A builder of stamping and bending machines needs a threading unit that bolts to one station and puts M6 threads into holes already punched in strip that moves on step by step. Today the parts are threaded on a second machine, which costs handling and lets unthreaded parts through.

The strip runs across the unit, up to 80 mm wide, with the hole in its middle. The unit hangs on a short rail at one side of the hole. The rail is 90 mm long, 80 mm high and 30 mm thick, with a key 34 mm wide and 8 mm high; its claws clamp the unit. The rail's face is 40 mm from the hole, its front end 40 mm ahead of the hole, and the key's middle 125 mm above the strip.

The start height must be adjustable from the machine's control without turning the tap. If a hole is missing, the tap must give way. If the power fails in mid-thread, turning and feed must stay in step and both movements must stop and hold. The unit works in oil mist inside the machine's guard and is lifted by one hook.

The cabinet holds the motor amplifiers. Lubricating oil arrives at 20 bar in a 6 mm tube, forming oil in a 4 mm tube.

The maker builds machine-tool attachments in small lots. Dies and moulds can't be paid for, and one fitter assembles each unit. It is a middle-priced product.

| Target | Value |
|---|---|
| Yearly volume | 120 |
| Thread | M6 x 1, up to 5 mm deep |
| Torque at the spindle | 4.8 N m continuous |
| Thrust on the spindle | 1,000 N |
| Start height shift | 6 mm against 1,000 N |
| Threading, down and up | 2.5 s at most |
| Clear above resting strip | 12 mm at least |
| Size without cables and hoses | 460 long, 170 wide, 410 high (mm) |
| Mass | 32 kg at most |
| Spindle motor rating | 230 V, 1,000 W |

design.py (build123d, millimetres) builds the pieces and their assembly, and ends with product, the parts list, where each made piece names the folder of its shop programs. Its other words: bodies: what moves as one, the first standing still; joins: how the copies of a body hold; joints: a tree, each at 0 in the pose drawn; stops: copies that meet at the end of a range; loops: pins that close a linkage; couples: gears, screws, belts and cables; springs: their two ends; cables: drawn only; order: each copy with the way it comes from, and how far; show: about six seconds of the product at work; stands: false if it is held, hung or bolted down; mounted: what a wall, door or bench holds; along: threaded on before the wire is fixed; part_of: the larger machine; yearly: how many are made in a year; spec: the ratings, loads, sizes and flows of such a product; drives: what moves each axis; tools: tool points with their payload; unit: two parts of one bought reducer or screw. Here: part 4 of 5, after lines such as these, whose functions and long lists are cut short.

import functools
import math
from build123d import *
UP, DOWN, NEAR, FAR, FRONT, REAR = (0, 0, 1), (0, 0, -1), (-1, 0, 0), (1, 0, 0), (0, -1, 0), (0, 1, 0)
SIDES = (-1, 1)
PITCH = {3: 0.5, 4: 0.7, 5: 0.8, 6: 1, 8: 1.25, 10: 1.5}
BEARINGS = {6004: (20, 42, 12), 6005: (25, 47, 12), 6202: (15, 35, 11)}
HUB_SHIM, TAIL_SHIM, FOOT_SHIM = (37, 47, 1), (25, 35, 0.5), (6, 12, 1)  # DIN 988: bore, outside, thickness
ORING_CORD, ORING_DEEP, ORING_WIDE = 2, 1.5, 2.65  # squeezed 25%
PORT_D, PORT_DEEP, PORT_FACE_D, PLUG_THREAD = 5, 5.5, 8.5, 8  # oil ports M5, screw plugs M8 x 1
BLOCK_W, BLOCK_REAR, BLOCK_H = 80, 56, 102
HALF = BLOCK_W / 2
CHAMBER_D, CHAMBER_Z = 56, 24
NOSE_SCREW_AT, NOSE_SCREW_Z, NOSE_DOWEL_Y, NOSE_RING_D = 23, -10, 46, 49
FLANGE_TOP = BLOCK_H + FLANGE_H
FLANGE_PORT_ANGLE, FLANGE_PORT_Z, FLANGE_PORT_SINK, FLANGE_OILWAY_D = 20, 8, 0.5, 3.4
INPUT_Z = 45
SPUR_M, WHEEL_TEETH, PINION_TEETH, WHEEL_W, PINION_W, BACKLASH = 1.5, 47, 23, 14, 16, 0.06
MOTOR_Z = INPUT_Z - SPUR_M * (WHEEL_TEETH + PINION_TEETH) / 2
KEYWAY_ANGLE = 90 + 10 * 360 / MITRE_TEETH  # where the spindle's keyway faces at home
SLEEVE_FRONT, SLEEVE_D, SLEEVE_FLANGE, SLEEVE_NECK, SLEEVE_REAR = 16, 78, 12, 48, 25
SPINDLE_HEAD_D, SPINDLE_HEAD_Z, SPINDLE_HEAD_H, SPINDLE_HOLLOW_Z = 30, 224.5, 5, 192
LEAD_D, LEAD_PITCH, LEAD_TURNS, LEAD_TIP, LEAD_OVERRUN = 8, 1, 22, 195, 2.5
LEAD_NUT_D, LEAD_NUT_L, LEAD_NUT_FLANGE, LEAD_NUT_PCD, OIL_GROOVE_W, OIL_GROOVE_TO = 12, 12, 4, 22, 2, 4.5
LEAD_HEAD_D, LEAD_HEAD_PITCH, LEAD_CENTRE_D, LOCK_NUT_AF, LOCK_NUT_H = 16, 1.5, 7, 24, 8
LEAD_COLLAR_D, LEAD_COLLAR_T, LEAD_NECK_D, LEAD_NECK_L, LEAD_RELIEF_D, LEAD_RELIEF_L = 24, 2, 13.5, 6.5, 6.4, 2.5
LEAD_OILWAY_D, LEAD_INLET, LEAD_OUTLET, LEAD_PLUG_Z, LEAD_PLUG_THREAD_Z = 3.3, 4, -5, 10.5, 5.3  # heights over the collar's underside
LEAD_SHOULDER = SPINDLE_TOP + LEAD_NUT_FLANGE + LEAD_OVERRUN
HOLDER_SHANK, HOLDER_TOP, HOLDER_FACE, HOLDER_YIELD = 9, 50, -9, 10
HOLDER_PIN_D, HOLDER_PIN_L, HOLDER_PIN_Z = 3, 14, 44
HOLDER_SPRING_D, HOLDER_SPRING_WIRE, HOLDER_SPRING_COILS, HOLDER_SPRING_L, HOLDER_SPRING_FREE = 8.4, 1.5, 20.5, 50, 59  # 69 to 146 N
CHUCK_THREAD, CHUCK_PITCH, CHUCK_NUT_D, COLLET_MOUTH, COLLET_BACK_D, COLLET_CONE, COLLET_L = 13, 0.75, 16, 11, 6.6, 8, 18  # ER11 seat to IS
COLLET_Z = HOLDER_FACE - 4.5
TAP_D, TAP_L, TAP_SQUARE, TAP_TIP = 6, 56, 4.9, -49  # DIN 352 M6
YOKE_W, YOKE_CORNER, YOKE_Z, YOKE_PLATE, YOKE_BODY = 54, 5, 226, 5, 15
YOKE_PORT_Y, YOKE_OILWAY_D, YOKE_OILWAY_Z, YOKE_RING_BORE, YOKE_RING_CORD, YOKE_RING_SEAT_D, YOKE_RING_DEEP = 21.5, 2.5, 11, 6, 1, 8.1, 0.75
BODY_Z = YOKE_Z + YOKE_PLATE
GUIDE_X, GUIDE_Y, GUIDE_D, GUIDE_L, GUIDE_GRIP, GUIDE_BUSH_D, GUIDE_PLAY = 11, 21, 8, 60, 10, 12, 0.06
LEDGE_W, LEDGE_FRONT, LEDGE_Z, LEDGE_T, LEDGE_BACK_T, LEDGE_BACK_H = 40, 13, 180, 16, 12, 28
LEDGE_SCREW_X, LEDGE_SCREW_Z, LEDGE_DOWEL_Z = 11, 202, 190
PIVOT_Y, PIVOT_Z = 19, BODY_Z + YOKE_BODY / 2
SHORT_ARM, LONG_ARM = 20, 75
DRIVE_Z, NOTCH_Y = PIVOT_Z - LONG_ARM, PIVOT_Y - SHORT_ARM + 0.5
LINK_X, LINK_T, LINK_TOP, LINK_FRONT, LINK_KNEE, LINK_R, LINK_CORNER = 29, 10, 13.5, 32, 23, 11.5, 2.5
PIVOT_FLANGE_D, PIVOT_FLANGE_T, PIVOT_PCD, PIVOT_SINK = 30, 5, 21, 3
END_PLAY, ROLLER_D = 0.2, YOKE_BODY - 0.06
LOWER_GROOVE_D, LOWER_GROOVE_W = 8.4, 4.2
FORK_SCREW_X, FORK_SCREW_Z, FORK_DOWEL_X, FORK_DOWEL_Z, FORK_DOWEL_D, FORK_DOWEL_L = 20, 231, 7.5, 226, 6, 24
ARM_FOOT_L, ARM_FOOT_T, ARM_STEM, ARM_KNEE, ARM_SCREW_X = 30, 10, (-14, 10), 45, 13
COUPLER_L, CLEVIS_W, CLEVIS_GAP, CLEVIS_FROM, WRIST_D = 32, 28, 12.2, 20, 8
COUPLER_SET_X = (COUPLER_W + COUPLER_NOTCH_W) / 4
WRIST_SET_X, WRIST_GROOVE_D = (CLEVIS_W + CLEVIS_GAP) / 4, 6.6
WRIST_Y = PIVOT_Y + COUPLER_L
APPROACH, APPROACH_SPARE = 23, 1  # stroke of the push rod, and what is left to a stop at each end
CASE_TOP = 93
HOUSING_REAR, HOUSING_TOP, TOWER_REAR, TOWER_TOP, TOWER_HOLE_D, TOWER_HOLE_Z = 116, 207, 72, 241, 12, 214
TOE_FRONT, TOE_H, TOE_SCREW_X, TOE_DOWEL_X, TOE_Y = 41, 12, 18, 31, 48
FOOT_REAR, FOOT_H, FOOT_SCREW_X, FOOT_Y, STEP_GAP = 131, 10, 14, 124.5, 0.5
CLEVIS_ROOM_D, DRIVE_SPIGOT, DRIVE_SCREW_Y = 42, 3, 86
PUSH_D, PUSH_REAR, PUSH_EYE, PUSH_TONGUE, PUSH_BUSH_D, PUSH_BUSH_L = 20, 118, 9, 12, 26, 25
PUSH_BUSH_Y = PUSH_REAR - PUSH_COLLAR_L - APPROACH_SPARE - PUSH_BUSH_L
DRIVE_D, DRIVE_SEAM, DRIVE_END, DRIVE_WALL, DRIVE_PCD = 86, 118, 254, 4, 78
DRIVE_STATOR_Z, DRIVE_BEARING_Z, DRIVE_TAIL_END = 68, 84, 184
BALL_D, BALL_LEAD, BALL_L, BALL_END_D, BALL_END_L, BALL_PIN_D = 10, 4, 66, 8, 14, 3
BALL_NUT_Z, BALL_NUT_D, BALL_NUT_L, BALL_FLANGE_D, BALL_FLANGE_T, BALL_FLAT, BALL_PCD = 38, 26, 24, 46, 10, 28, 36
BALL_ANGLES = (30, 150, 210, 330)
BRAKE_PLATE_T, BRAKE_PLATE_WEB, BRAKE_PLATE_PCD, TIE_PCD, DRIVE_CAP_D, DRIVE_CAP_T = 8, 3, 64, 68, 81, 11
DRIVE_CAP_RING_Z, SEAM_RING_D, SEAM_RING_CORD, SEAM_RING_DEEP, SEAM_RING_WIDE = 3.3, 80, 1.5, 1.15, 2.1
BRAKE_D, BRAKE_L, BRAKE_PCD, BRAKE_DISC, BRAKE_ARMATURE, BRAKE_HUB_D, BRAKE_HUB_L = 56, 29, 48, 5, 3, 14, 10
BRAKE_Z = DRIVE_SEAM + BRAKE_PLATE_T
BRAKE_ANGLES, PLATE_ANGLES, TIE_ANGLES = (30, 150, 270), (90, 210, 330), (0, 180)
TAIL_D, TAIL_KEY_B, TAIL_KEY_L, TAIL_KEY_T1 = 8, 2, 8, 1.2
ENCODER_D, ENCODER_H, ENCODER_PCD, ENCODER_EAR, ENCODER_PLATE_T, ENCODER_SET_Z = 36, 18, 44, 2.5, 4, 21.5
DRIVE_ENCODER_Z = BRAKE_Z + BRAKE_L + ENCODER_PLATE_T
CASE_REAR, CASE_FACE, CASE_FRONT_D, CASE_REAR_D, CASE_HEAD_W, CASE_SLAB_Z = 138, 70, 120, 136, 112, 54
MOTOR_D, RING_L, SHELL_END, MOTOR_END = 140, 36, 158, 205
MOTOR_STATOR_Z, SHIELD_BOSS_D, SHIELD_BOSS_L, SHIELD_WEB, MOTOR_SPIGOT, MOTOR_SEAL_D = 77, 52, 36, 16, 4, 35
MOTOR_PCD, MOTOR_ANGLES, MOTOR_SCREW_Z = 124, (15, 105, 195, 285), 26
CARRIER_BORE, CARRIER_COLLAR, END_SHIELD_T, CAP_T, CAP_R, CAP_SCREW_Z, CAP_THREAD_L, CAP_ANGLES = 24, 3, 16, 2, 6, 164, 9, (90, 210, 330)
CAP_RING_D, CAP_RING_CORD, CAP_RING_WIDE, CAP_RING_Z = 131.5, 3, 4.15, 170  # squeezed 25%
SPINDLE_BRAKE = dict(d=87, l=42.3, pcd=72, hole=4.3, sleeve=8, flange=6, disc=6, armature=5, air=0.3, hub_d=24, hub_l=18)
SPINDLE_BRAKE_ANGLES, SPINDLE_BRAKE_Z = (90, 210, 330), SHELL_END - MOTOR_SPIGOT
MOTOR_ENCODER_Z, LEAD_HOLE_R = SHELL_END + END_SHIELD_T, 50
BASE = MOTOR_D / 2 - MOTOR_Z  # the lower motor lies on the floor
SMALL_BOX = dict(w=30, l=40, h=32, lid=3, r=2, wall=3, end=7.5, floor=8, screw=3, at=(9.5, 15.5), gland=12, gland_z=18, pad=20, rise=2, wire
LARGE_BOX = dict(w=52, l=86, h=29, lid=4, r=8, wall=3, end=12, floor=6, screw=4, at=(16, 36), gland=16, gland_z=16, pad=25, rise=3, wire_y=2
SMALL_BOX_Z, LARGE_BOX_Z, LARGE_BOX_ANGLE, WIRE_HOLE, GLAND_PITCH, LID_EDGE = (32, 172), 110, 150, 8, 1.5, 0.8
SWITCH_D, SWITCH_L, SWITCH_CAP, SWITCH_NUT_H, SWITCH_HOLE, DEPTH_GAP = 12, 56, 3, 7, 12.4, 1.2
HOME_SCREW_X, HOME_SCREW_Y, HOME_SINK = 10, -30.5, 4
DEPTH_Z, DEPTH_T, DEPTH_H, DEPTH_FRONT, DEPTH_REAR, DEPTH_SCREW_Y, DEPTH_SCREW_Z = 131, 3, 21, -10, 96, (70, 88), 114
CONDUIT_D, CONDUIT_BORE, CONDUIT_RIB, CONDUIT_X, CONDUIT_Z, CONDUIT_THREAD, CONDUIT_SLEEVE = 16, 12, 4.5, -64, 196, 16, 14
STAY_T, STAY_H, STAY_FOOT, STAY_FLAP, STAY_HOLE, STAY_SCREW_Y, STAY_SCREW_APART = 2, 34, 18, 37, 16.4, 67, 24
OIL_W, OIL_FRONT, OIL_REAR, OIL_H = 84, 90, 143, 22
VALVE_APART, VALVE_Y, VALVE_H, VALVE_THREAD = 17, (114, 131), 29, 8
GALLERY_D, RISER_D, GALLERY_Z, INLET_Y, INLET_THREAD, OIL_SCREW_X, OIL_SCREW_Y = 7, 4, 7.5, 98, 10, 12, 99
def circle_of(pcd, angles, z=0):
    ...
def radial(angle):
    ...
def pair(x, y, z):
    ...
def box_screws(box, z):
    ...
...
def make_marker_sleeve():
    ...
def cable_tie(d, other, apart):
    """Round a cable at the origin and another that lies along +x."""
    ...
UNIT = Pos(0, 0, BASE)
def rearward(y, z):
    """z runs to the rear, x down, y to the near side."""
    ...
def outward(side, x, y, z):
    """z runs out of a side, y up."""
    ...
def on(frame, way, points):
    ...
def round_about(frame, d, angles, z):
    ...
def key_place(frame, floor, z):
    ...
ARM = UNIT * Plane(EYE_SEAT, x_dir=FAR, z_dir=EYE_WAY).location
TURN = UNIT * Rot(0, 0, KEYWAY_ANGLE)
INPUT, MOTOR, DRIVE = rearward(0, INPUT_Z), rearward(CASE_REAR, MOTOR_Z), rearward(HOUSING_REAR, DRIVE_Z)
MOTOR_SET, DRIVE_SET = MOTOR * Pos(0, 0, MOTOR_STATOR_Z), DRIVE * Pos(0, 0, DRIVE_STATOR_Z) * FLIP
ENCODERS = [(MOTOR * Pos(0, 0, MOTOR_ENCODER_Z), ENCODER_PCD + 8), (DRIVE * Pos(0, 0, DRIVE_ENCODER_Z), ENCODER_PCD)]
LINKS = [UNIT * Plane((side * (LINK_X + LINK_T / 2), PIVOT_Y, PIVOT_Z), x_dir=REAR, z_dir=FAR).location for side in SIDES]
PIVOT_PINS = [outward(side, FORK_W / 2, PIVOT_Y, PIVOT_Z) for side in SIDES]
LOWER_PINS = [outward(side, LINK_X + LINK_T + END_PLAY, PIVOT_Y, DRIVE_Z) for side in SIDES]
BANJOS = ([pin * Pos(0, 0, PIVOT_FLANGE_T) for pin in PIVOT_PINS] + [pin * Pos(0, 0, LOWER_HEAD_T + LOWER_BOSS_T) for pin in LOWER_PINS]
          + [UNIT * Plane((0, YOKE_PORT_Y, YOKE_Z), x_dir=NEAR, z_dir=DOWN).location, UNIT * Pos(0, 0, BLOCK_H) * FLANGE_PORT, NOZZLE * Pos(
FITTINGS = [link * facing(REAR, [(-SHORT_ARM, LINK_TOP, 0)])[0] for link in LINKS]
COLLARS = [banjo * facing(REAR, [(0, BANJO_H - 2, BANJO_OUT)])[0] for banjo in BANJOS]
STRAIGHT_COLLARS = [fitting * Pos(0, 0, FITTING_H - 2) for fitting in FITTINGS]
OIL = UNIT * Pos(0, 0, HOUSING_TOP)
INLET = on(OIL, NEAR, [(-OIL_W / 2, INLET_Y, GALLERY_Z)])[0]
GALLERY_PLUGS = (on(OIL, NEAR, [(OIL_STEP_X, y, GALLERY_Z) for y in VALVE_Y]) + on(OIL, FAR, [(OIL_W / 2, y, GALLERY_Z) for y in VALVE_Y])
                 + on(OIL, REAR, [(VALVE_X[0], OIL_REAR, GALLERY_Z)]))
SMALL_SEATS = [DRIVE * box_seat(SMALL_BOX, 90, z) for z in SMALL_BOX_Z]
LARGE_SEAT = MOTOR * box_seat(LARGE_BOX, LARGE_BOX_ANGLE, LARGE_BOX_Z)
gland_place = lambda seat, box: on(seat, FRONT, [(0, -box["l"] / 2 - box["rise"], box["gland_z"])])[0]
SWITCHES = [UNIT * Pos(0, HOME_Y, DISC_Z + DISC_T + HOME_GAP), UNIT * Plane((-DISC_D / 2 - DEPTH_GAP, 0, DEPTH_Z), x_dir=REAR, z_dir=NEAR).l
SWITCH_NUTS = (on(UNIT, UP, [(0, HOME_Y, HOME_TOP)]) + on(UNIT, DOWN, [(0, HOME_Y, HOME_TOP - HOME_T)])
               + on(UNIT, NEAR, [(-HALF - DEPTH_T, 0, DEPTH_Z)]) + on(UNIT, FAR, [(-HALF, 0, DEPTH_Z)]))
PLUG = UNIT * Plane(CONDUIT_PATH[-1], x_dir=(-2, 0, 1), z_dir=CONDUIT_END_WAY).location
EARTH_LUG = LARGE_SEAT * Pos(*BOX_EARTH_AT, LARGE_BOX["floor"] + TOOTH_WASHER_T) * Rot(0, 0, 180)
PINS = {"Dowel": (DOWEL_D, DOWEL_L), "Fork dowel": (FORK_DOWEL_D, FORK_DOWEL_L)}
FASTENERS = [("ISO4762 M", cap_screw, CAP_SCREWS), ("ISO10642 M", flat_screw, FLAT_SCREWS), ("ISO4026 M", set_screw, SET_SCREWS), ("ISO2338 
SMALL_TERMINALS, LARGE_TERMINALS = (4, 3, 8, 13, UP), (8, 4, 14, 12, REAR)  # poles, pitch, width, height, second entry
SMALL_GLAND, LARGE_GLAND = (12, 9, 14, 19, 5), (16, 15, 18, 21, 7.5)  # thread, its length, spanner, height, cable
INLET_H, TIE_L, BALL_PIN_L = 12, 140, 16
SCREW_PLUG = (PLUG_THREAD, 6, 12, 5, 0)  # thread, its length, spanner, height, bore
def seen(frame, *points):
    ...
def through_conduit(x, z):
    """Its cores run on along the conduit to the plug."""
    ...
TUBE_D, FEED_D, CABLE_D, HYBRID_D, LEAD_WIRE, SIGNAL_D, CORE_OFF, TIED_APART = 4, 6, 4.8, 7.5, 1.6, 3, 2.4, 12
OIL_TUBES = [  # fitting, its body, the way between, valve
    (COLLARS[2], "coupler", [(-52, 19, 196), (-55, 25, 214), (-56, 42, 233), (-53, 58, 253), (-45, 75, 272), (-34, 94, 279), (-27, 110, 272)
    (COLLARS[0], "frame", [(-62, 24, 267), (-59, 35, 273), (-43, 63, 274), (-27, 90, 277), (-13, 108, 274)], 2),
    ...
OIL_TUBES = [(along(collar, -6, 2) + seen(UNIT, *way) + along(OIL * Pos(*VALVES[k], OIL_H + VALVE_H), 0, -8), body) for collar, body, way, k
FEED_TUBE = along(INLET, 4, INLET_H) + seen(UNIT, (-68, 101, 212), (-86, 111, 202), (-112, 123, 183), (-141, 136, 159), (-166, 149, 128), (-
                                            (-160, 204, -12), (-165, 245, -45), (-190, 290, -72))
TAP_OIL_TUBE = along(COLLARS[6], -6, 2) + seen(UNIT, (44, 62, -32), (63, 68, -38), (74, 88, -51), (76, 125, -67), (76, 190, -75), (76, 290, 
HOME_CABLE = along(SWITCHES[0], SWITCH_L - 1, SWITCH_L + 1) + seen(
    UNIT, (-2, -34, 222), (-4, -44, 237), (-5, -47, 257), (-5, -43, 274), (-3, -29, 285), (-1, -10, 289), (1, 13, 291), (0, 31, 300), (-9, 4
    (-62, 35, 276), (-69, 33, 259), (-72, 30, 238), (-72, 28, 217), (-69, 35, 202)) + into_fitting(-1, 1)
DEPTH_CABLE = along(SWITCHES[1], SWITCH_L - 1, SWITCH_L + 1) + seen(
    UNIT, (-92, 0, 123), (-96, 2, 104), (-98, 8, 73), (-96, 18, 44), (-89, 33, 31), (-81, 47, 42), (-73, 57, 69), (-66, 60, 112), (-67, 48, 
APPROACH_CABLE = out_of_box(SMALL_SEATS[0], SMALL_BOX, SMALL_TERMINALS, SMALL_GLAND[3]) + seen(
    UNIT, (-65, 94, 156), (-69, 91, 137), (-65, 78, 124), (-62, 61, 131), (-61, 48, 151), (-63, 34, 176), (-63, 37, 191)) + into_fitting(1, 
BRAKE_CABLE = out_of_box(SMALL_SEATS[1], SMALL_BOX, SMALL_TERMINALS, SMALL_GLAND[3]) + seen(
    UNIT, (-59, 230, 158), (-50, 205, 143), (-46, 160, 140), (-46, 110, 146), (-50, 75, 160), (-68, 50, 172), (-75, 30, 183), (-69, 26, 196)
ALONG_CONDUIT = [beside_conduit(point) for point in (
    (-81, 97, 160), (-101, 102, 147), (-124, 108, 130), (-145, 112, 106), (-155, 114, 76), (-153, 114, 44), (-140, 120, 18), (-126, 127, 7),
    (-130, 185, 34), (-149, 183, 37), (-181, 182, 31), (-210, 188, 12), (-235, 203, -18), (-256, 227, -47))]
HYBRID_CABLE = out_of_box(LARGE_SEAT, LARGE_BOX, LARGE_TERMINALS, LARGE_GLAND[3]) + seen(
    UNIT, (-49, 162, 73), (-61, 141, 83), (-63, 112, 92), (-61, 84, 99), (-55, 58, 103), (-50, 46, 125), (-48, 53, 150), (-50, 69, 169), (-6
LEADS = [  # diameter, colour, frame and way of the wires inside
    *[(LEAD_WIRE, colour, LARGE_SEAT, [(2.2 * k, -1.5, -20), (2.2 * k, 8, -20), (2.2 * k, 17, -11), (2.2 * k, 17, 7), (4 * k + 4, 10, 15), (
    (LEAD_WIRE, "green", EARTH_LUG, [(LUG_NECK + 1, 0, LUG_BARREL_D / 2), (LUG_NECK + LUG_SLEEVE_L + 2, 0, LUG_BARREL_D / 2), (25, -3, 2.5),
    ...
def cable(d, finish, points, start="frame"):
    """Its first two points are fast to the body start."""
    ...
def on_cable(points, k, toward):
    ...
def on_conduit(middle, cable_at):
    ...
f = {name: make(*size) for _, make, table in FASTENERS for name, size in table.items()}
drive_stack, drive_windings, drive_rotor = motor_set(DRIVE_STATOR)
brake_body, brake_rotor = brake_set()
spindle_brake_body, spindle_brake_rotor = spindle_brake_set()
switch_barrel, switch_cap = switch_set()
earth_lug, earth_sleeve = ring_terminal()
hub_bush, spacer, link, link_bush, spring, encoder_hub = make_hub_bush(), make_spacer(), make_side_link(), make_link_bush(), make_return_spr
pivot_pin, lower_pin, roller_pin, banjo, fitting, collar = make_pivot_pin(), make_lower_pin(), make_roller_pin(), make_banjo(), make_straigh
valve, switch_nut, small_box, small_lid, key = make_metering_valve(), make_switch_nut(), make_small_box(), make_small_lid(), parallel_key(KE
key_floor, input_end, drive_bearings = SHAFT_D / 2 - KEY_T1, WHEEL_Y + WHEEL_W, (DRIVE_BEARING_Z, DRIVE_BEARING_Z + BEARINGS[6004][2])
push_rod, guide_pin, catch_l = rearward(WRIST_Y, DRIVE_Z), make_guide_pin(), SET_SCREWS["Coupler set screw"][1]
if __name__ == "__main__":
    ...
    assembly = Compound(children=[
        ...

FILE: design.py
        MOTOR * Pos(0, 0, SPINDLE_BRAKE_Z) * spindle_brake_rotor,  # Spindle brake rotor-1
        *[at * f["Spindle brake screw"] for at in on(MOTOR, DOWN, circle_of(SPINDLE_BRAKE["pcd"], SPINDLE_BRAKE_ANGLES, SPINDLE_BRAKE_Z - SPINDLE_BRAKE["l"]))],  # Spindle brake screw
        MOTOR * Pos(0, 0, SHELL_END) * make_end_shield(),  # End shield-1
        *[at * f["End shield screw"] for at in on(MOTOR, UP, circle_of(MOTOR_PCD, MOTOR_ANGLES, MOTOR_ENCODER_Z))],  # End shield screw
        ENCODERS[0][0] * encoder_housing(ENCODERS[0][1]),  # Spindle encoder-1
        ENCODERS[0][0] * encoder_hub,  # Spindle encoder hub-1
        *[at * f["Spindle encoder screw"] for at in on(ENCODERS[0][0], UP, circle_of(ENCODERS[0][1], TIE_ANGLES, ENCODER_EAR))],  # Spindle encoder screw
        ENCODERS[1][0] * encoder_housing(ENCODERS[1][1]),  # Approach encoder-1
        ENCODERS[1][0] * encoder_hub,  # Approach encoder hub-1
        *[at * f["Approach encoder screw"] for at in on(ENCODERS[1][0], UP, circle_of(ENCODERS[1][1], TIE_ANGLES, ENCODER_EAR))],  # Approach encoder screw
        *[on(frame, FAR, [(TAIL_D, 0, ENCODER_SET_Z)])[0] * f["Encoder set screw"] for frame, _ in ENCODERS],  # Encoder set screw
        MOTOR * Pos(0, 0, SHELL_END) * make_motor_cap(),  # Motor cap-1
        MOTOR * Pos(0, 0, CAP_RING_Z) * o_ring(CAP_RING_D, CAP_RING_CORD),  # Motor cap O-ring-1
        *[at * f["Cap screw"] for at in round_about(MOTOR, MOTOR_D, CAP_ANGLES, CAP_SCREW_Z)],  # Cap screw
        UNIT * Pos(0, BLOCK_REAR, DRIVE_Z) * make_central_housing(),  # Central housing-1
        *[at * f["Toe screw"] for at in on(UNIT, UP, pair(TOE_SCREW_X, TOE_Y, BLOCK_H + TOE_H))],  # Toe screw
        *[at * f["Foot screw"] for at in on(UNIT, UP, pair(FOOT_SCREW_X, FOOT_Y, CASE_TOP + FOOT_H))],  # Foot screw
        *[at * shim(*FOOT_SHIM) for at in on(UNIT, UP, pair(FOOT_SCREW_X, FOOT_Y, CASE_TOP))],  # Foot shim
        rearward(PUSH_BUSH_Y, DRIVE_Z) * bush(PUSH_D, PUSH_BUSH_D, PUSH_BUSH_L),  # Push rod bush-1
        DRIVE * make_drive_shell(),  # Drive shell-1
        *[at * f["Drive screw"] for at in on(UNIT, FRONT, [(x, DRIVE_SCREW_Y, z) for x, z in DRIVE_SCREWS])],  # Drive screw
        DRIVE_SET * drive_stack,  # Approach stator-1
        DRIVE_SET * drive_windings,  # Approach windings-1
        DRIVE_SET * drive_rotor,  # Approach rotor-1
        DRIVE * make_drive_shaft(),  # Drive shaft-1
        DRIVE * Pos(0, 0, BALL_NUT_Z) * make_ball_nut(),  # Ball nut-1
        *[at * f["Ball nut screw"] for at in on(DRIVE, DOWN, circle_of(BALL_PCD, BALL_ANGLES, BALL_NUT_Z - BALL_FLANGE_T))],  # Ball nut screw
        DRIVE * Pos(0, 0, drive_bearings[1] + BEARINGS[6004][2]) * circlip(20),  # Drive shaft circlip-1
        DRIVE * Pos(0, 0, DRIVE_SEAM) * make_brake_plate(),  # Brake plate-1
        *[at * f["Brake plate screw"] for at in on(DRIVE, UP, circle_of(BRAKE_PLATE_PCD, PLATE_ANGLES, BRAKE_Z))],  # Brake plate screw
        key_place(DRIVE, TAIL_D / 2 - TAIL_KEY_T1, BRAKE_Z + BRAKE_HUB_L / 2) * parallel_key(TAIL_KEY_B, TAIL_KEY_L),  # Brake key-1
        DRIVE * Pos(0, 0, BRAKE_Z) * brake_body,  # Brake body-1
        DRIVE * Pos(0, 0, BRAKE_Z) * brake_rotor,  # Brake rotor-1
        DRIVE * Pos(0, 0, BRAKE_Z + BRAKE_L) * make_encoder_plate(),  # Encoder plate-1
        *[at * f["Brake screw"] for at in on(DRIVE, UP, circle_of(BRAKE_PCD, BRAKE_ANGLES, DRIVE_ENCODER_Z))],  # Brake screw
        DRIVE * Pos(0, 0, DRIVE_SEAM) * make_drive_tube(),  # Drive tube-1
        DRIVE * Pos(0, 0, DRIVE_SEAM - SEAM_RING_DEEP / 2) * o_ring(SEAM_RING_D, SEAM_RING_CORD),  # Seam O-ring-1
        DRIVE * Pos(0, 0, DRIVE_END - DRIVE_CAP_T) * make_drive_cap(),  # Drive cap-1
        DRIVE * Pos(0, 0, DRIVE_END - DRIVE_CAP_T + DRIVE_CAP_RING_Z) * o_ring(DRIVE_CAP_D - 2 * ORING_DEEP),  # Drive cap O-ring-1
        *[at * cap_screw(5, TIE_L) for at in on(DRIVE, UP, circle_of(TIE_PCD, TIE_ANGLES, DRIVE_END - 5))],  # Tie screw
        push_rod * make_push_rod(),  # Push rod-1
        on(push_rod, REAR, [(0, -PUSH_TONGUE / 2, 0)])[0] * bush(WRIST_D, WRIST_D + 2, PUSH_TONGUE),  # Wrist bush-1
        rearward(PUSH_REAR, DRIVE_Z) * make_ball_screw(),  # Ball screw-1
        on(UNIT, FAR, [(-BALL_PIN_L / 2, PUSH_REAR - BALL_END_L / 2, DRIVE_Z)])[0] * spring_pin(BALL_PIN_D, BALL_PIN_L),  # Rod pin-1
        UNIT * Pos(0, PIVOT_Y, DRIVE_Z) * make_coupler(),  # Coupler-1
        on(UNIT, FAR, [(0, WRIST_Y, DRIVE_Z)])[0] * make_wrist_pin(),  # Wrist pin-1
        *[at * lower_pin for at in LOWER_PINS],  # Lower pin
        *[at * f["Coupler set screw"] for at in on(UNIT, FRONT, pair(COUPLER_SET_X, PIVOT_Y - LOWER_GROOVE_D / 2 - catch_l, DRIVE_Z)) + on(UNIT, UP, [(WRIST_SET_X, WRIST_Y, DRIVE_Z + WRIST_GROOVE_D / 2 + catch_l)])],  # Coupler set screw
        UNIT * Pos(0, BLOCK_REAR, LEDGE_Z) * make_guide_bracket(),  # Guide bracket-1
        *[at * bush(GUIDE_D, GUIDE_BUSH_D, LEDGE_T) for at in on(UNIT, UP, pair(GUIDE_X, GUIDE_Y, LEDGE_Z))],  # Guide bush
        *[at * f["Ledge screw"] for at in on(UNIT, FRONT, pair(LEDGE_SCREW_X, BLOCK_REAR - LEDGE_BACK_T, LEDGE_SCREW_Z))],  # Ledge screw
        *[at * spring for at in on(UNIT, UP, pair(GUIDE_X, GUIDE_Y, LEDGE_Z + LEDGE_T))],  # Return spring
        UNIT * Pos(0, 0, BODY_Z) * make_yoke_body(),  # Yoke body-1
        UNIT * Pos(0, 0, BODY_Z + YOKE_BODY) * make_yoke_top_plate(),  # Yoke top plate-1
        UNIT * Pos(0, 0, YOKE_Z) * make_yoke_bottom_plate(),  # Yoke bottom plate-1
        *[at * f["Yoke screw"] for at in on(UNIT, UP, [(x, y, BODY_Z + YOKE_BODY + YOKE_PLATE) for x, y in YOKE_SCREWS_TOP])],  # Yoke screw
        *[at * f["Bottom plate screw"] for at in on(UNIT, DOWN, [(x, y, YOKE_Z) for x, y in YOKE_SCREWS_BOTTOM])],  # Bottom plate screw
        *[at * guide_pin for at in on(UNIT, DOWN, pair(GUIDE_X, GUIDE_Y, BODY_Z + GUIDE_GRIP))],  # Guide pin
        UNIT * Pos(0, YOKE_PORT_Y, BODY_Z + YOKE_RING_DEEP / 2) * o_ring(YOKE_RING_BORE, YOKE_RING_CORD),  # Yoke O-ring-1
        on(UNIT, REAR, [(0, YOKE_W / 2, BODY_Z + YOKE_OILWAY_Z)])[0] * f["Yoke plug"],  # Yoke plug-1
        TURN * Pos(0, 0, LEAD_SHOULDER) * make_lead_screw(),  # Lead screw-1
        TURN * Pos(0, 0, LEAD_SHOULDER + LEAD_PLUG_Z) * f["Lead screw plug"],  # Lead screw plug-1
        UNIT * Pos(0, 0, BODY_Z + YOKE_BODY) * thin_nut(LEAD_HEAD_D, LOCK_NUT_AF, LOCK_NUT_H),  # Lock nut-1
        *[at * link for at in LINKS],  # Side link
        *[at * Pos(x, y, -LINK_T / 2) * link_bush for at in LINKS for x, y in LINK_HOLES],  # Link bush
        *[outward(side, LINK_X - END_PLAY, PIVOT_Y - SHORT_ARM, PIVOT_Z) * roller_pin for side in SIDES],  # Roller pin
        UNIT * Pos(0, PIVOT_Y, PIVOT_Z) * make_fork(),  # Fork-1
        *[at * f["Fork screw"] for at in on(UNIT, REAR, pair(FORK_SCREW_X, TOWER_REAR, FORK_SCREW_Z))],  # Fork screw
        *[at * f["Fork dowel"] for at in on(UNIT, FRONT, pair(FORK_DOWEL_X, TOWER_REAR, FORK_DOWEL_Z))],  # Fork dowel
        *[at * pivot_pin for at in PIVOT_PINS],  # Pivot pin
        *[at * f["Pivot screw"] for pin in PIVOT_PINS for at in on(pin, UP, circle_of(PIVOT_PCD, PIVOT_ANGLES, PIVOT_FLANGE_T - PIVOT_SINK))],  # Pivot screw
        ARM * make_lifting_arm(),  # Lifting arm-1
        *[at * f["Arm screw"] for at in on(ARM, UP, pair(ARM_SCREW_X, 0, ARM_FOOT_T))],  # Arm screw
        *[at * banjo for at in BANJOS],  # Swivel fitting
        *[at * fitting for at in FITTINGS],  # Straight fitting
        *[at * collar for at in COLLARS],  # Swivel collar
        *[at * collar for at in STRAIGHT_COLLARS],  # Straight collar
        OIL * Pos(0, OIL_FRONT, 0) * make_oil_distributor(),  # Oil distributor-1
        *[at * f["Distributor screw"] for at in on(OIL, UP, pair(OIL_SCREW_X, OIL_SCREW_Y, OIL_H - 5))],  # Distributor screw
        *[OIL * Pos(x, y, OIL_H) * valve for x, y in VALVES],  # Metering valve
        *[at * hex_fitting(*SCREW_PLUG) for at in GALLERY_PLUGS],  # Gallery plug
        INLET * hex_fitting(INLET_THREAD, 6, 12, INLET_H, RISER_D, FEED_D),  # Inlet fitting-1
        UNIT * Pos(0, 0, FLANGE_TOP) * make_home_bracket(),  # Home bracket-1
        *[at * f["Home bracket screw"] for at in on(UNIT, DOWN, pair(HOME_SCREW_X, HOME_SCREW_Y, BLOCK_H + HOME_SINK))],  # Home bracket screw
        outward(1, -HALF - DEPTH_T, 0, DEPTH_Z) * make_depth_bracket(),  # Depth bracket-1
        *[at * f["Depth bracket screw"] for at in on(UNIT, NEAR, [(-HALF - DEPTH_T, y, DEPTH_SCREW_Z) for y in DEPTH_SCREW_Y])],  # Depth bracket screw
        *[at * switch_barrel for at in SWITCHES],  # Proximity switch
        *[at * switch_cap for at in SWITCHES],  # Switch cap
        *[at * switch_nut for at in SWITCH_NUTS],  # Switch nut
        *[seat * small_box for seat in SMALL_SEATS],  # Small box
        *[seat * Pos(0, 0, SMALL_BOX["h"]) * small_lid for seat in SMALL_SEATS],  # Small lid
        *[at * f["Small lid screw"] for seat in SMALL_SEATS for at in on(seat, UP, box_screws(SMALL_BOX, SMALL_BOX["h"] + SMALL_BOX["lid"]))],  # Small lid screw
        *[gland_place(seat, SMALL_BOX) * gland(*SMALL_GLAND) for seat in SMALL_SEATS],  # Small gland
        *[seat * Pos(0, SMALL_BOX["strip_y"], SMALL_BOX["floor"]) * terminal_block(*SMALL_TERMINALS) for seat in SMALL_SEATS],  # Small terminal block
        *[seat * Pos(0, SMALL_BOX["wire_y"], SMALL_BOX["floor"]) * lead_bush(WIRE_HOLE, 16) for seat in SMALL_SEATS],  # Small lead bush
        LARGE_SEAT * Pos(0, LARGE_BOX["wire_y"], LARGE_BOX["floor"]) * lead_bush(2 * WIRE_HOLE, 18),  # Large lead bush-1
        MOTOR * Pos(circle_of(2 * LEAD_HOLE_R, [LARGE_BOX_ANGLE - 20], MOTOR_ENCODER_Z)[0]) * lead_bush(WIRE_HOLE, 16),  # Shield lead bush-1
        LARGE_SEAT * make_large_box(),  # Large box-1
        LARGE_SEAT * Pos(0, 0, LARGE_BOX["h"]) * make_large_lid(),  # Large lid-1
        *[at * f["Large lid screw"] for at in on(LARGE_SEAT, UP, box_screws(LARGE_BOX, LARGE_BOX["h"] + LARGE_BOX["lid"]))],  # Large lid screw
        gland_place(LARGE_SEAT, LARGE_BOX) * gland(*LARGE_GLAND),  # Large gland-1
        LARGE_SEAT * Pos(0, LARGE_BOX["strip_y"], LARGE_BOX["floor"]) * terminal_block(*LARGE_TERMINALS),  # Large terminal block-1
        *[seat * Pos(0, SMALL_BOX["strip_y"], SMALL_BOX["floor"] + SMALL_TERMINALS[3]) * f["Small terminal screw"] for seat in SMALL_SEATS],  # Small terminal screw
        LARGE_SEAT * Pos(0, LARGE_BOX["strip_y"], LARGE_BOX["floor"] + LARGE_TERMINALS[3]) * f["Large terminal screw"],  # Large terminal screw-1
        EARTH_LUG * Pos(0, 0, -TOOTH_WASHER_T) * make_tooth_washer(),  # Tooth washer-1
        EARTH_LUG * earth_lug,  # Earth lug-1
        EARTH_LUG * earth_sleeve,  # Earth lug sleeve-1
        EARTH_LUG * Pos(0, 0, LUG_T) * f["Box earth screw"],  # Box earth screw-1

        UNIT * Pos(-HALF, BLOCK_REAR, CONDUIT_Z) * make_conduit_stay(),  # Conduit stay-1
        *[at * f["Stay screw"] for at in on(UNIT, NEAR, [(-HALF - STAY_T, y, z) for y, z in STAY_SCREWS])],  # Stay screw
        on(UNIT, REAR, [(CONDUIT_X, BLOCK_REAR + STAY_T, CONDUIT_Z)])[0] * make_conduit_fitting(),  # Conduit fitting-1
        on(UNIT, FRONT, [(CONDUIT_X, BLOCK_REAR, CONDUIT_Z)])[0] * thin_nut(CONDUIT_THREAD, 19, 4),  # Conduit nut-1
        UNIT * Pos(CONDUIT_START) * make_conduit(),  # Conduit-1
        PLUG * make_harness_plug(),  # Harness plug-1
        *[at * cable_tie(CABLE_D, CABLE_D, CABLE_D) for at in (on_cable(HOME_CABLE, 8, DOWN), on_cable(HOME_CABLE, 14, (1, 0, -1)), on_cable(DEPTH_CABLE, 10, FAR))],  # Cable tie
        *[on_conduit(*ALONG_CONDUIT[k]) * cable_tie(CONDUIT_D, HYBRID_D, TIED_APART) for k in (1, 6, 12)],  # Conduit tie
        *[at * make_marker_sleeve() for at in (on_cable(HOME_CABLE, 6, NEAR), on_cable(DEPTH_CABLE, 3, (1, -1, 0)))],  # Marker sleeve
    ])


def made(name, material, finish, **more):
    return {name: {"folder": name.lower().replace(" ", "_"), "material": material, "finish": finish, **more}}


def bought(name, what, material, finish, grams, **more):
    return {name: {"bought": what, "material": material, "finish": finish, "grams": grams, **more}}


def thread(male, d, pitch, start, end):
    return {"male": male, "d": d, "pitch": pitch, "from": [0, 0, start], "to": [0, 0, end]}


def copies(name, *numbers):
    return [f"{name}-{k}" for k in numbers or [1]]


def ones(*names):
    return [f"{name}-1" for name in names]


def world(x, y, z):
    return [x, y, z + BASE]


def step(what, way, travel, **more):
    return {"put": [what] if isinstance(what, str) else what, "from": [round(v, 4) for v in way], "travel": travel, **more}


def group(name, first, *steps):
    return {"group": name, "steps": [{"put": [first]}, *steps]}


def rings(name, k):
    return [f"{name} inner ring-{k}", f"{name} outer ring-{k}"]


def each(name, count):
    return copies(name, *range(1, count + 1))


def down_to(value, unit):
    return round(value // unit * unit, 1)


def way_of(place):
    return tuple((place * Pos(0, 0, 1)).position - place.position)


C45, ALLOY, CASED, MILD, PLATE, ALU, BRONZE = "steel C45", "alloy steel 42CrMo4", "case-hardening steel 16MnCr5", "mild steel S235", "structural steel S355", "aluminium 6061-T6", "phosphor bronze"
BLACK, PAINT, BRIGHT, NICKEL = "blackened steel", "black paint", "bright steel", "nickel-plated"
SPINDLE_MOTOR = "frameless torque motor 115 x 25, bore 72, 4.3 N m, wound for 230 V and 3000 rpm, with thermal protector"
APPROACH_MOTOR = "frameless torque motor 70 x 18, bore 40, 1.25 N m, Hall sensors"
BRAKE = "spring-applied brake 1 N m, 24 V, bore 8, 56 x 29"
LARGE_BRAKE = "spring-applied brake 4 N m, 24 V, 20 W, bore 15, 87 x 42.3, flange"
BALL_SCREW = f"ball screw and nut {BALL_D} x {BALL_LEAD}, thread {BALL_L} long, 4.6 kN"
SWITCH = "inductive proximity switch M12 x 1, 56 long, PNP, 24 V, range 6 mm, with lamp"
SWIVEL, STRAIGHT = "swivel push-in fitting M5, tube 4", "straight push-in fitting M5, tube 4"
COLLET = "collet clamp ER11 for taps, shank 6, square 4.9, with mini nut M13 x 0.75"
ENCODER = "hollow-shaft multi-turn absolute encoder 36, bore 8, 17 bit a turn, 4096 turns without battery, serial, four wires, 5 V, ears at {}"
EARTH_TERMINAL = "crimp ring terminal M4, red, 0.5-1.5 mm2"
SPINDLE_TORQUE, SPINDLE_PEAK, SPINDLE_RPM, GEAR_EFFICIENCY = 3.2, 9.6, 3000, 0.95  # N m at the motor, on its amplifier's rated and peak current
APPROACH_TORQUE, APPROACH_PEAK, APPROACH_RPM = 1.25, 2.4, 2400
SPUR_RATIO = WHEEL_TEETH / PINION_TEETH
BALL_GAIN = 0.9 * 2000 * math.pi / BALL_LEAD  # newtons for each N m
YOKE_RANGE = [-0.3, 6.4]  # between the push rod's stops
STUD = lambda d, pitch, length: {"threads": [thread(True, d, pitch, 0, -length)]}
LARGE_UP = way_of(LARGE_SEAT)
KEY_SIDE, PIN_SIDE = radial(KEYWAY_ANGLE), radial(KEYWAY_ANGLE + 90)
SIDE_WAYS = list(enumerate((NEAR, FAR), 1))

# Supply, all from the host's cabinet through the harness plug; breakers and fuses are in that cabinet:
#   230 V three-phase from the spindle's servo amplifier, 4 A rated, 12 A peak: spindle motor, by the blue-grey hybrid cable (4 x 0.5 mm2 and four pairs).
#     Its earth core goes to the screw in the large box, which reaches into the motor shell; the two outside screws take the host's bonding strap.
#     The thermal protector's pair goes to the amplifier. Heat leaves through the bonded stator, the shell and the gear case.
#   48 V from the approach servo amplifier, 8.2 A rated, 16 A peak: approach motor, by the grey cable of the front box (3 x 0.75 mm2, thin wall).
#     The encoder commutates it; its Hall lead is parked in the terminal block. Near the strip the amplifier limits the push rod to 400 N, or 1.5 to 1.9 kN on the tap.
#   24 V, 2 A: each brake on its amplifier's brake output, the spindle's (20 W) by a pair of the hybrid cable, the approach's (11 W) by the grey cable of the rear box;
#     home and depth switch on two inputs of the host, by their own cables.
#   5 V, 0.3 A from each amplifier: its encoder, by two screened pairs of the hybrid cable and of the rear box's cable.
#     Both encoders count turns without power, so each axis knows its place after a power cut and needs no homing run.
#   The host's two-channel stop button brakes both motors at peak current, then takes their torque off and drops both brakes (SS1).
#     In a power cut the spring brake alone stops the spindle from full speed within 1.8 turns; there are 2.5 to spare above home and 2.3 below the stroke.
#     The approach amplifier slows the push rod evenly over the last 7 before either end of its stroke, so that in a power cut its brake holds it short of the stop.
#     The strip feeds only while the home switch is on and both encoders read home.
# Thread depth comes from the encoders. The depth switch confirms it: it comes on as the disc passes, and drops out when the disc is below it.
# The tap meets the strip in the last 10 of its stroke. If the hole is missing the holder yields so far; then, or with a broken tap, the amplifier finds no forming torque and stops the host.
# The unit works inside the host's guard: spindle, disc and links run open. The tap is changed at the end of the stroke, with the torque off and the brakes on.
# Eight metering valves oil the six link pins, the lead screw, and the hub's keys and bushes. The host's tool oiler feeds the nozzle, one shot a hole.
# Both gear chambers are greased through their plugs; the ball nut and the bearings are greased for life.
# Screws are set with threadlocker, except those for earth. Lock nut, oil plugs, tie screws, boxes, lids and the bolted faces of both motors are sealed with liquid gasket.
product = {
    "name": "Two-axis threading unit",
    "yearly": 120,
    "part_of": "stamping and bending machine",
    "stands": False,
    "mounted": ["Slotted block-1"],
    "pieces": {
        **made("Slotted block", "aluminium 7075-T6", "aluminium"),
        **made("Nose", C45, BLACK),
        **made("Oil nozzle", "brass C360", "brass"),
        **made("Round flange", C45, BLACK),
        **made("Drive hub", CASED, BRIGHT),
        **made("Hub bush", BRONZE, "bronze"),
        **made("Spindle", ALLOY, "polished steel"),
        **made("Lead nut", BRONZE, "bronze", threads=[thread(False, LEAD_D, LEAD_PITCH, LEAD_NUT_FLANGE, -LEAD_NUT_L)]),
        **made("Lead screw", ALLOY, BRIGHT, threads=[thread(True, LEAD_D, LEAD_PITCH, -LEAD_RELIEF_L, LEAD_TIP - LEAD_SHOULDER),
                                                     thread(True, LEAD_HEAD_D, LEAD_HEAD_PITCH, LEAD_COLLAR_T + LEAD_NECK_L, BODY_Z + YOKE_BODY + LOCK_NUT_H - LEAD_SHOULDER)]),
        **made("Target disc", MILD, BLACK),
        **made("Tap holder", ALLOY, BRIGHT),
        **made("Holder spring", "spring steel", BRIGHT),
        **made("Return spring", "spring steel", BLACK),
        **made("Yoke body", C45, BLACK),
        **made("Yoke top plate", ALLOY, BLACK),
        **made("Yoke bottom plate", ALLOY, BLACK),
        **made("Guide pin", CASED, BRIGHT),
        **made("Guide bracket", C45, BLACK),
        **made("Fork", ALLOY, "#8a5a4c steel"),
        **made("Lifting arm", PLATE, PAINT),
        **made("Side link", C45, BLACK),
        **made("Link bush", BRONZE, "bronze"),
        **made("Pivot pin", CASED, BLACK),
        **made("Lower pin", CASED, BLACK),
        **made("Roller pin", CASED, BLACK),
        **made("Coupler", C45, BLACK),
        **made("Wrist pin", CASED, BRIGHT),
        **made("Push rod", ALLOY, BRIGHT),
        **made("Central housing", "cast iron", PAINT),
        **made("Drive shell", ALU, PAINT),
        **made("Drive tube", ALU, PAINT),
        **made("Drive cap", ALU, PAINT),
        **made("Brake plate", C45, BRIGHT),
        **made("Encoder plate", MILD, "zinc steel"),
        **made("Drive shaft", C45, BRIGHT),
        **made("Input sleeve", C45, BRIGHT),
        **made("Input shaft", ALLOY, BRIGHT),
        **made("Spacer", C45, BRIGHT),
        **made("Spur wheel", CASED, BRIGHT),
        **made("Spur pinion", CASED, BRIGHT),
        **made("Gear case", "aluminium A356", "#8d8f8e aluminium"),
        **made("Motor shield", ALU, "#a3a7aa aluminium"),
        **made("Motor shell", ALU, PAINT),
        **made("End shield", ALU, "aluminium"),
        **made("Motor cap", "aluminium 3003-H14", PAINT),
        **made("Motor shaft", C45, BRIGHT),
        **made("Rotor carrier", ALU, "aluminium"),
        **made("Small box", ALU, PAINT),
        **made("Small lid", "aluminium 5052-H32", PAINT),
        **made("Large box", ALU, PAINT),
        **made("Large lid", "aluminium 5052-H32", PAINT),
        **made("Home bracket", PLATE, PAINT),
        **made("Depth bracket", PLATE, PAINT),
        **made("Conduit stay", MILD, PAINT),
        **made("Oil distributor", "brass C360", "brass"),
        **{name: {"bought": f"{norm}{d}x{length}", "finish": BRIGHT if table is PINS else BLACK} for norm, _, table in FASTENERS for name, (d, length) in table.items()},
        # The bearings have shields and C3 play, which these names can't say
        **{f"{name} bearing {ring} ring": {"bought": f"BEARING {number}"} for name, number in (("Hub", 6005), ("Input", 6202), ("Rotor", 6004), ("Tail", 6202)) for ring in ("inner", "outer")},
        "Lock nut": {"bought": "ISO4035 M16x1.5", "finish": "zinc steel"},
        **{f"{name} O-ring": {"bought": f"ORING {d - 2 * ORING_DEEP:g}x{ORING_CORD}"} for name, d in (("Small", CHAMBER_D), ("Large", SLEEVE_D), ("Shield", SHIELD_BOSS_D), ("Drive cap", DRIVE_CAP_D))},
        **{f"{name} O-ring": {"bought": f"ORING {bore}x{cord}"} for name, bore, cord in (
            ("Nose", NOSE_RING_D, ORING_CORD), ("Motor cap", CAP_RING_D, CAP_RING_CORD), ("Seam", SEAM_RING_D, SEAM_RING_CORD), ("Yoke", YOKE_RING_BORE, YOKE_RING_CORD))},
        **bought("Tail wave washer", "wave spring washer for bearing 6202, 34.6 x 29 x 0.4, 60 N", "spring steel", BLACK, 0.9, flexible=True),
        # The hub's shim is chosen to leave its bearings 0.05 of end play, and the foot's to fill the gap that is measured
        **{k: v for name, size, grams in (("Hub", HUB_SHIM, 5.1), ("Tail", TAIL_SHIM, 1.8), ("Foot", FOOT_SHIM, 0.65))
           for k, v in bought(f"{name} shim", "shim ring {} x {} x {}, steel, DIN 988".format(*size), "spring steel", BRIGHT, grams).items()},
        **bought("Hub seal", "rotary shaft seal 25 x 40 x 7, type A, nbr", "rubber", "black rubber", 11.8),
        **bought("Motor seal", "rotary shaft seal 20 x 35 x 7, type A, nbr", "rubber", "black rubber", 10),
        **bought("Gear circlip", "shaft circlip DIN 471 15 x 1, groove 14.3 x 1.1", "spring steel", BLACK, 0.7, flexible=True),
        **bought("Disc circlip", "shaft circlip DIN 471 17 x 1, groove 16.2 x 1.1", "spring steel", BLACK, 0.8, flexible=True),
        **bought("Drive shaft circlip", "shaft circlip DIN 471 20 x 1.2, groove 19 x 1.3", "spring steel", BLACK, 1.3, flexible=True),
        **bought("Bore circlip", "bore circlip DIN 472 35 x 1.5, groove 37 x 1.6", "spring steel", BLACK, 3.5, flexible=True),
        **bought("Holder pin", "roll pin 3 x 14, slotted, spring steel", "spring steel", BLACK, 0.45),
        **bought("Rod pin", "roll pin 3 x 16, slotted, spring steel", "spring steel", BLACK, 0.5),
        **{k: v for name in ("Gear", "Spindle brake") for k, v in bought(f"{name} key", "parallel key DIN6885 A 5 x 5 x 12, steel C45", C45, BRIGHT, 2.1).items()},
        **bought("Mitre key", "low parallel key DIN6885-3 A 8 x 5 x 16, steel C45", C45, BRIGHT, 4.5),
        **bought("Carrier key", "parallel key DIN6885 A 8 x 7 x 20, steel C45", C45, BRIGHT, 8),
        **bought("Brake key", "parallel key DIN6885 A 2 x 2 x 8, steel C45", C45, BRIGHT, 0.2),
        **bought("Mitre wheel", "mitre gear module 2, 25 teeth, hardened, bore 25 with low keyway 8 x 2, DIN6885-3", C45, BRIGHT, 120),
        **bought("Mitre pinion", "mitre gear module 2, 25 teeth, hardened, bore 15 with keyway 5 x 2.3", C45, BRIGHT, 130),
        **bought("Push rod bush", "sintered bronze bush 20 x 26 x 25", "sintered bronze", "bronze", 36),
        **bought("Guide bush", "sintered bronze bush 8 x 12 x 16", "sintered bronze", "bronze", 6.6),
        **bought("Wrist bush", "wrapped composite bush 8 x 10 x 12", "mild steel strip with sintered bronze and PTFE lining", "tin-plated steel", 2.5),
        **bought("Spindle stator", SPINDLE_MOTOR, "laminated silicon steel", "steel", 549),
        **bought("Spindle windings", SPINDLE_MOTOR, "copper, potted", "copper", 370),
        **bought("Spindle rotor", SPINDLE_MOTOR, "steel ring with neodymium magnets", "nickel", 367),
        **bought("Approach stator", APPROACH_MOTOR, "laminated silicon steel", "steel", 161),
        **bought("Approach windings", APPROACH_MOTOR, "copper, potted", "copper", 110),
        **bought("Approach rotor", APPROACH_MOTOR, "steel ring with neodymium magnets", "nickel", 113),
        **bought("Brake body", BRAKE, MILD, "zinc steel", 305),
        **bought("Brake rotor", BRAKE, "steel hub, aluminium disc with linings", "black linings", 25),
        **bought("Spindle brake body", LARGE_BRAKE, MILD, "zinc steel", 1083),
        **bought("Spindle brake rotor", LARGE_BRAKE, "steel hub, aluminium disc with linings", "black linings", 80),
        **bought("Ball screw", BALL_SCREW, "bearing steel", BRIGHT, 42),
        **bought("Ball nut", BALL_SCREW, "bearing steel", "grey steel", 150),
        **{k: v for name, (_, pcd) in zip(("Spindle", "Approach"), ENCODERS) for k, v in {
            **bought(f"{name} encoder", ENCODER.format(pcd), "PA6-GF30", "black plastic", 30),
            **bought(f"{name} encoder hub", ENCODER.format(pcd), ALU, "aluminium", 6,
                     threads=[{"male": False, "d": 3, "pitch": 0.5, "from": [TAIL_D, 0, ENCODER_SET_Z], "to": [TAIL_D / 2, 0, ENCODER_SET_Z]}])}.items()},
        **bought("Collet", COLLET, "spring steel", BRIGHT, 4),
        **bought("Collet nut", COLLET, C45, BLACK, 8, threads=[thread(False, CHUCK_THREAD, CHUCK_PITCH, COLLET_Z + 10.5, HOLDER_FACE - 2)]),
        **bought("Tap", "forming tap M6 x 1, HSS-E, TiN, shank 6, square 4.9", "tool steel O1", "gold", 10),
        **bought("Swivel fitting", SWIVEL, "brass", NICKEL, 10, **STUD(PORT_D, PITCH[PORT_D], 4)),
        **bought("Straight fitting", STRAIGHT, "brass", NICKEL, 6, **STUD(PORT_D, PITCH[PORT_D], 4)),
        **bought("Swivel collar", SWIVEL, "acetal (POM)", "black plastic", 0.12),
        **bought("Straight collar", STRAIGHT, "acetal (POM)", "black plastic", 0.12),
        **bought("Tie screw", f"through bolt M5 x {TIE_L}, socket head, 8.8", C45, BLACK, 23, threads=[thread(True, 5, PITCH[5], 22 - TIE_L, -TIE_L)]),
        **bought("Metering valve", "piston metering valve M8 x 1, 0.03 cm3, tube 4", "brass", NICKEL, 16, **STUD(VALVE_THREAD, 1, 6)),
        **{k: v for name in ("Gallery", "Grease") for k, v in bought(f"{name} plug", "hexagon screw plug M8 x 1 with sealing edge", MILD, "zinc steel", 7, **STUD(PLUG_THREAD, 1, 6)).items()},
        **bought("Inlet fitting", "straight push-in fitting M10 x 1, tube 6", "brass", NICKEL, 12, **STUD(INLET_THREAD, 1, 6)),
        **bought("Proximity switch", SWITCH, "brass", NICKEL, 24, threads=[thread(True, SWITCH_D, 1, 0, SWITCH_L - SWITCH_CAP - 6)]),
        **bought("Switch cap", SWITCH, "PA6", "black plastic", 0.5),
        **bought("Switch nut", "knurled switch nut M12 x 1", "PA6-GF30", "black plastic", 1.2, threads=[thread(False, SWITCH_D, 1, 0, SWITCH_NUT_H)]),
        **bought("Small gland", "long-thread brass cable gland M12 x 1.5, cable 3 to 6.5 mm, IP68", "brass", NICKEL, 15, **STUD(SMALL_GLAND[0], GLAND_PITCH, SMALL_GLAND[1])),
        **bought("Large gland", "long-thread brass cable gland M16 x 1.5, cable 4.5 to 10 mm, IP68", "brass", NICKEL, 26, **STUD(LARGE_GLAND[0], GLAND_PITCH, LARGE_GLAND[1])),
        **{k: v for name in ("Small", "Shield") for k, v in bought(f"{name} lead bush", "rubber sleeve grommet for hole 8, 16 long", "rubber", "black rubber", 0.3).items()},
        **bought("Large lead bush", "rubber sleeve grommet for hole 16, 18 long", "rubber", "black rubber", 0.7),
        **bought("Small terminal block", "two-tier spring terminal block, 8 poles, front and top entry, 1 mm2, 17 A", "PA6", "grey plastic", 3),
        **bought("Large terminal block", "two-tier spring terminal block, 16 poles, 1.5 mm2, 17 A, 400 V", "PA6", "grey plastic", 12),
        **bought("Earth lug", EARTH_TERMINAL, "copper", "tin-plated copper", 0.5),
        **bought("Earth lug sleeve", EARTH_TERMINAL, "PVC", "red plastic", 0.1),
        **bought("Tooth washer", "serrated lock washer DIN6798 A 4.3", "spring steel", "zinc steel", 0.2),
        **bought("Conduit fitting", "conduit fitting M16 x 1.5 for conduit 16", "brass", NICKEL, 22, **STUD(CONDUIT_THREAD, GLAND_PITCH, 9)),
        **bought("Conduit nut", "gland lock nut M16 x 1.5", "brass", NICKEL, 4, threads=[thread(False, CONDUIT_THREAD, GLAND_PITCH, 0, 4)]),
        **bought("Conduit", "corrugated conduit 16, bore 12, metallic grey", "PA6", "#b0b5bb plastic", 32, flexible=True),
        **bought("Harness plug", "round hybrid plug, keyed, 28 poles, 20 A power contacts, entries for conduit 16 and cable 7.5", "zinc", NICKEL, 110),
        **bought("Marker sleeve", "clear cable marker sleeve 30, cable 5", "PVC", "clear", 0.7),
        **bought("Cable tie", "cable tie 3.6 x 140, nylon, 180 N, black", "PA6", "black plastic", 0.2),
        **bought("Conduit tie", "cable tie 3.6 x 200, nylon, 180 N, black", "PA6", "black plastic", 0.35),
    },
    "bodies": {
        "frame": ["Slotted block-1"],
        "hub": [*ones("Drive hub", "Mitre key", "Mitre wheel"), *each("Hub bush", 2), *each("Hub bearing inner ring", 2)],
        "spindle": [*ones("Spindle", "Lead nut", "Target disc", "Disc set screw", "Disc circlip", "Holder pin", "Holder spring"), *each("Lead nut screw", 2)],
        "tap holder": ones("Tap holder", "Collet", "Collet nut", "Tap"),
        "yoke": [*ones("Yoke body", "Yoke top plate", "Yoke bottom plate", "Lead screw", "Lock nut", "Lead screw plug", "Yoke plug", "Yoke O-ring"),
                 *each("Yoke screw", 2), *each("Bottom plate screw", 2), *each("Guide pin", 2), "Swivel fitting-5", "Swivel collar-5"],
        # Each roller pin turns in its bush
        "near link": [*ones("Side link", "Roller pin", "Straight fitting", "Straight collar"), *copies("Link bush", 1, 2, 3)],
        "far link": ["Side link-2", "Roller pin-2", "Straight fitting-2", "Straight collar-2", *copies("Link bush", 4, 5, 6)],
        "coupler": [*ones("Coupler", "Wrist pin"), *each("Lower pin", 2), *each("Coupler set screw", 3), *copies("Swivel fitting", 3, 4), *copies("Swivel collar", 3, 4)],
        "push rod": ones("Push rod", "Wrist bush", "Ball screw", "Rod pin"),
        "approach rotor": [*ones("Drive shaft", "Approach rotor", "Ball nut", "Drive shaft circlip", "Brake rotor", "Brake key", "Approach encoder hub"), "Encoder set screw-2",
                           *each("Ball nut screw", 4), *copies("Rotor bearing inner ring", 2, 3)],
        "input shaft": [*ones("Input shaft", "Mitre pinion", "Spur wheel"), *each("Spacer", 2), *each("Gear key", 2), *each("Gear circlip", 2), *each("Input bearing inner ring", 2)],
        "spindle rotor": [*ones("Motor shaft", "Rotor carrier", "Spindle rotor", "Spur pinion", "Spindle encoder hub", "Encoder set screw", "Rotor bearing inner ring", "Tail bearing inner ring"),
                          "Gear key-3", "Gear circlip-3", "Spacer-3", *ones("Carrier key", "Spindle brake key", "Spindle brake rotor")],
    },
    "joins": [
        # Bought bushes, seals, roll pins and grommets have their interference in their own oversize
        *[[a, b, "press"] for b, names in {
            "Drive hub-1": [*each("Hub bush", 2), *each("Hub bearing inner ring", 2)],
            "Spindle-1": ["Holder pin-1"],
            "Nose-1": ones("Hub seal", "Dowel", "Oil nozzle"),
            "Round flange-1": ["Hub seal-2"],
            "Slotted block-1": copies("Dowel", 2, 3),
            "Central housing-1": ["Push rod bush-1"],
            "Fork-1": each("Fork dowel", 2),
            "Input shaft-1": each("Input bearing inner ring", 2),
            "Motor shield-1": ["Motor seal-1"],
            "Motor shaft-1": ones("Rotor carrier", "Rotor bearing inner ring", "Tail bearing inner ring"),
            "Drive shaft-1": copies("Rotor bearing inner ring", 2, 3),
            "Push rod-1": ones("Wrist bush", "Rod pin"),
            "Guide bracket-1": [*each("Guide bush", 2), *copies("Dowel", 4, 5)],
            "Yoke body-1": each("Guide pin", 2),
            "Small box-1": ["Small lead bush-1"],
            "Small box-2": ["Small lead bush-2"],
            "Large box-1": ["Large lead bush-1"],
            "End shield-1": ["Shield lead bush-1"],
            "Side link-1": copies("Link bush", 1, 2, 3),
            "Side link-2": copies("Link bush", 4, 5, 6)}.items() for a in names],
        ["Spindle stator-1", "Motor shell-1", "glue"], ["Spindle rotor-1", "Rotor carrier-1", "glue"],
        ["Approach stator-1", "Drive shell-1", "glue"], ["Approach rotor-1", "Drive shaft-1", "glue"],
        ["Collet-1", "Tap-1", "clamp"],
        ["Conduit-1", "Conduit fitting-1", "crimp"], ["Conduit-1", "Harness plug-1", "crimp"],
        *[[tie, "Conduit-1", "tie"] for tie in each("Conduit tie", 3)],
    ],
    "joints": [
        {"name": "approach", "type": "slide", "on": "frame", "moves": "push rod", "at": world(0, PUSH_BUSH_Y + PUSH_BUSH_L / 2, DRIVE_Z), "axis": REAR, "range": [-APPROACH_SPARE, APPROACH + APPROACH_SPARE]},
        {"name": "approach rotor", "type": "hinge", "on": "frame", "moves": "approach rotor", "at": world(0, HOUSING_REAR + DRIVE_BEARING_Z + BEARINGS[6004][2], DRIVE_Z), "axis": FRONT},
        {"name": "wrist", "type": "hinge", "on": "push rod", "moves": "coupler", "at": world(0, WRIST_Y, DRIVE_Z), "axis": FAR},
        *[{"name": name, "type": "hinge", "on": "frame", "moves": name, "at": list(link.position), "axis": FAR} for name, link in zip(("near link", "far link"), LINKS)],
        {"name": "yoke", "type": "slide", "on": "frame", "moves": "yoke", "at": world(GUIDE_X, GUIDE_Y, LEDGE_Z + LEDGE_T / 2), "axis": DOWN, "range": YOKE_RANGE},
        # The amplifier's limits end the tap's stroke; past the overrun the lead nut meets the screw's collar, or the target disc the round flange
        {"name": "tap", "type": "screw", "on": "yoke", "moves": "spindle", "at": world(0, 0, SPINDLE_HEAD_Z), "axis": DOWN, "pitch": LEAD_PITCH, "range": [0, 360 * LEAD_TURNS]},
        {"name": "holder", "type": "slide", "on": "spindle", "moves": "tap holder", "at": world(0, 0, HOLDER_PIN_Z), "axis": UP, "range": [0, HOLDER_YIELD]},
        {"name": "hub", "type": "hinge", "on": "frame", "moves": "hub", "at": world(0, 0, INPUT_Z), "axis": DOWN},
        {"name": "input shaft", "type": "hinge", "on": "frame", "moves": "input shaft", "at": world(0, BLOCK_REAR, INPUT_Z), "axis": REAR},
        {"name": "spindle rotor", "type": "hinge", "on": "frame", "moves": "spindle rotor", "at": world(0, CASE_REAR + MOTOR_STATOR_Z, MOTOR_Z), "axis": REAR},
    ],
    "stops": [
        {"joint": "approach", "at": -APPROACH_SPARE, "between": ["Push rod-1", "Push rod bush-1"]},
        {"joint": "approach", "at": APPROACH + APPROACH_SPARE, "between": ["Coupler-1", "Central housing-1"]},
        {"joint": "holder", "at": 0, "between": ["Tap holder-1", "Holder pin-1"]},
        {"joint": "holder", "at": HOLDER_YIELD, "between": ["Tap holder-1", "Spindle-1"]},
    ],
    "loops": [loop for name, link in zip(("near link", "far link"), LINKS) for loop in (
        {"between": ["coupler", name], "at": world(link.position.X, PIVOT_Y, DRIVE_Z), "axis": FAR},
        {"between": ["yoke", name], "type": "slot", "at": world(math.copysign(YOKE_W / 2 - 2, link.position.X), PIVOT_Y - SHORT_ARM, PIVOT_Z), "axis": FAR, "along": REAR})],
    "couples": [
        {"follows": "hub", "drive": "tap", "ratio": 1, "between": ["Drive hub-1", "Spindle-1"]},
        {"follows": "input shaft", "drive": "hub", "ratio": 1, "between": ["Mitre pinion-1", "Mitre wheel-1"]},
        {"follows": "spindle rotor", "drive": "input shaft", "ratio": -SPUR_RATIO, "between": ["Spur pinion-1", "Spur wheel-1"]},
        {"follows": "approach rotor", "drive": "approach", "ratio": 360 / BALL_LEAD, "between": ["Ball nut-1", "Ball screw-1"], "unit": True},
    ],
    "springs": [
        {"copy": "Holder spring-1", "from": ["tap holder", world(0, 0, HOLDER_TOP)], "to": ["spindle", world(0, 0, HOLDER_TOP + HOLDER_SPRING_L)]},
        *[{"copy": f"Return spring-{k}", "from": ["frame", world(side * GUIDE_X, GUIDE_Y, LEDGE_Z + LEDGE_T)], "to": ["yoke", world(side * GUIDE_X, GUIDE_Y, YOKE_Z)]} for k, side in enumerate(SIDES, 1)],
    ],
    "drives": [
        {"joint": "tap", "by": ["Spindle stator-1", "Spindle rotor-1"], "rated": down_to(GEAR_EFFICIENCY * SPINDLE_TORQUE * SPUR_RATIO, 0.1),
         "peak": down_to(GEAR_EFFICIENCY * SPINDLE_PEAK * SPUR_RATIO, 1), "speed": down_to(6 * SPINDLE_RPM / SPUR_RATIO, 100), "brake": True},
        {"joint": "approach", "by": ["Approach stator-1", "Approach rotor-1"], "rated": down_to(APPROACH_TORQUE * BALL_GAIN, 100),
         "peak": down_to(APPROACH_PEAK * BALL_GAIN, 100), "speed": APPROACH_RPM / 60 * BALL_LEAD, "brake": True},
    ],
    "tools": [{"on": "Tap-1", "at": world(0, 0, TAP_TIP), "payload_kg": 0.05}],
    "cables": [
        *[cable(TUBE_D, "#e0a850 plastic", points, body) for points, body in OIL_TUBES],
        cable(FEED_D, "#e6c47c plastic", FEED_TUBE),
        cable(TUBE_D, "#e6c47c plastic", TAP_OIL_TUBE),
        cable(CABLE_D, "#b4bac2 plastic", HOME_CABLE),
        cable(CABLE_D, "#9da3a8 plastic", DEPTH_CABLE),
        cable(CABLE_D, "#6a6f75 plastic", APPROACH_CABLE),
        cable(CABLE_D, "#9da3a8 plastic", BRAKE_CABLE),
        *[cable(SIGNAL_D, "black plastic", through_conduit(x, z)) for x in SIDES for z in SIDES],  # the cores of these four fill a quarter of the conduit
        cable(HYBRID_D, "#9db3cc plastic", HYBRID_CABLE),
        *[cable(d, f"{colour} plastic", seen(frame, *points)) for d, colour, frame, points in LEADS],
    ],
    "order": [
        {"put": ["Slotted block-1"]},
        step(copies("Dowel", 2, 3), UP, 15),
        group("hub", "Drive hub-1",
              step("Hub bush-1", DOWN, 45), step("Hub bush-2", UP, 25), step("Mitre key-1", KEY_SIDE, 12), step("Mitre wheel-1", UP, 45),
              step(rings("Hub bearing", 1), DOWN, 25), step(rings("Hub bearing", 2), UP, 25)),
        step("@hub", UP, 110),
        group("flange", "Round flange-1", step("Hub seal-2", DOWN, 25), step("Small O-ring-2", DOWN, 20), step("Home bracket-1", UP, 10), step(each("Home bracket screw", 2), DOWN, 20),
              step(ones("Proximity switch", "Switch cap"), UP, 15), step("Switch nut-1", UP, 48), step("Switch nut-2", DOWN, 10)),
        step("@flange", UP, 30),
        step(each("Flange screw", 4), UP, 25),
        step(["Swivel fitting-6", "Swivel collar-6"], radial(FLANGE_PORT_ANGLE), 8),
        group("input shaft", "Input shaft-1", step(rings("Input bearing", 1), FRONT, 40), step(rings("Input bearing", 2), REAR, 40)),
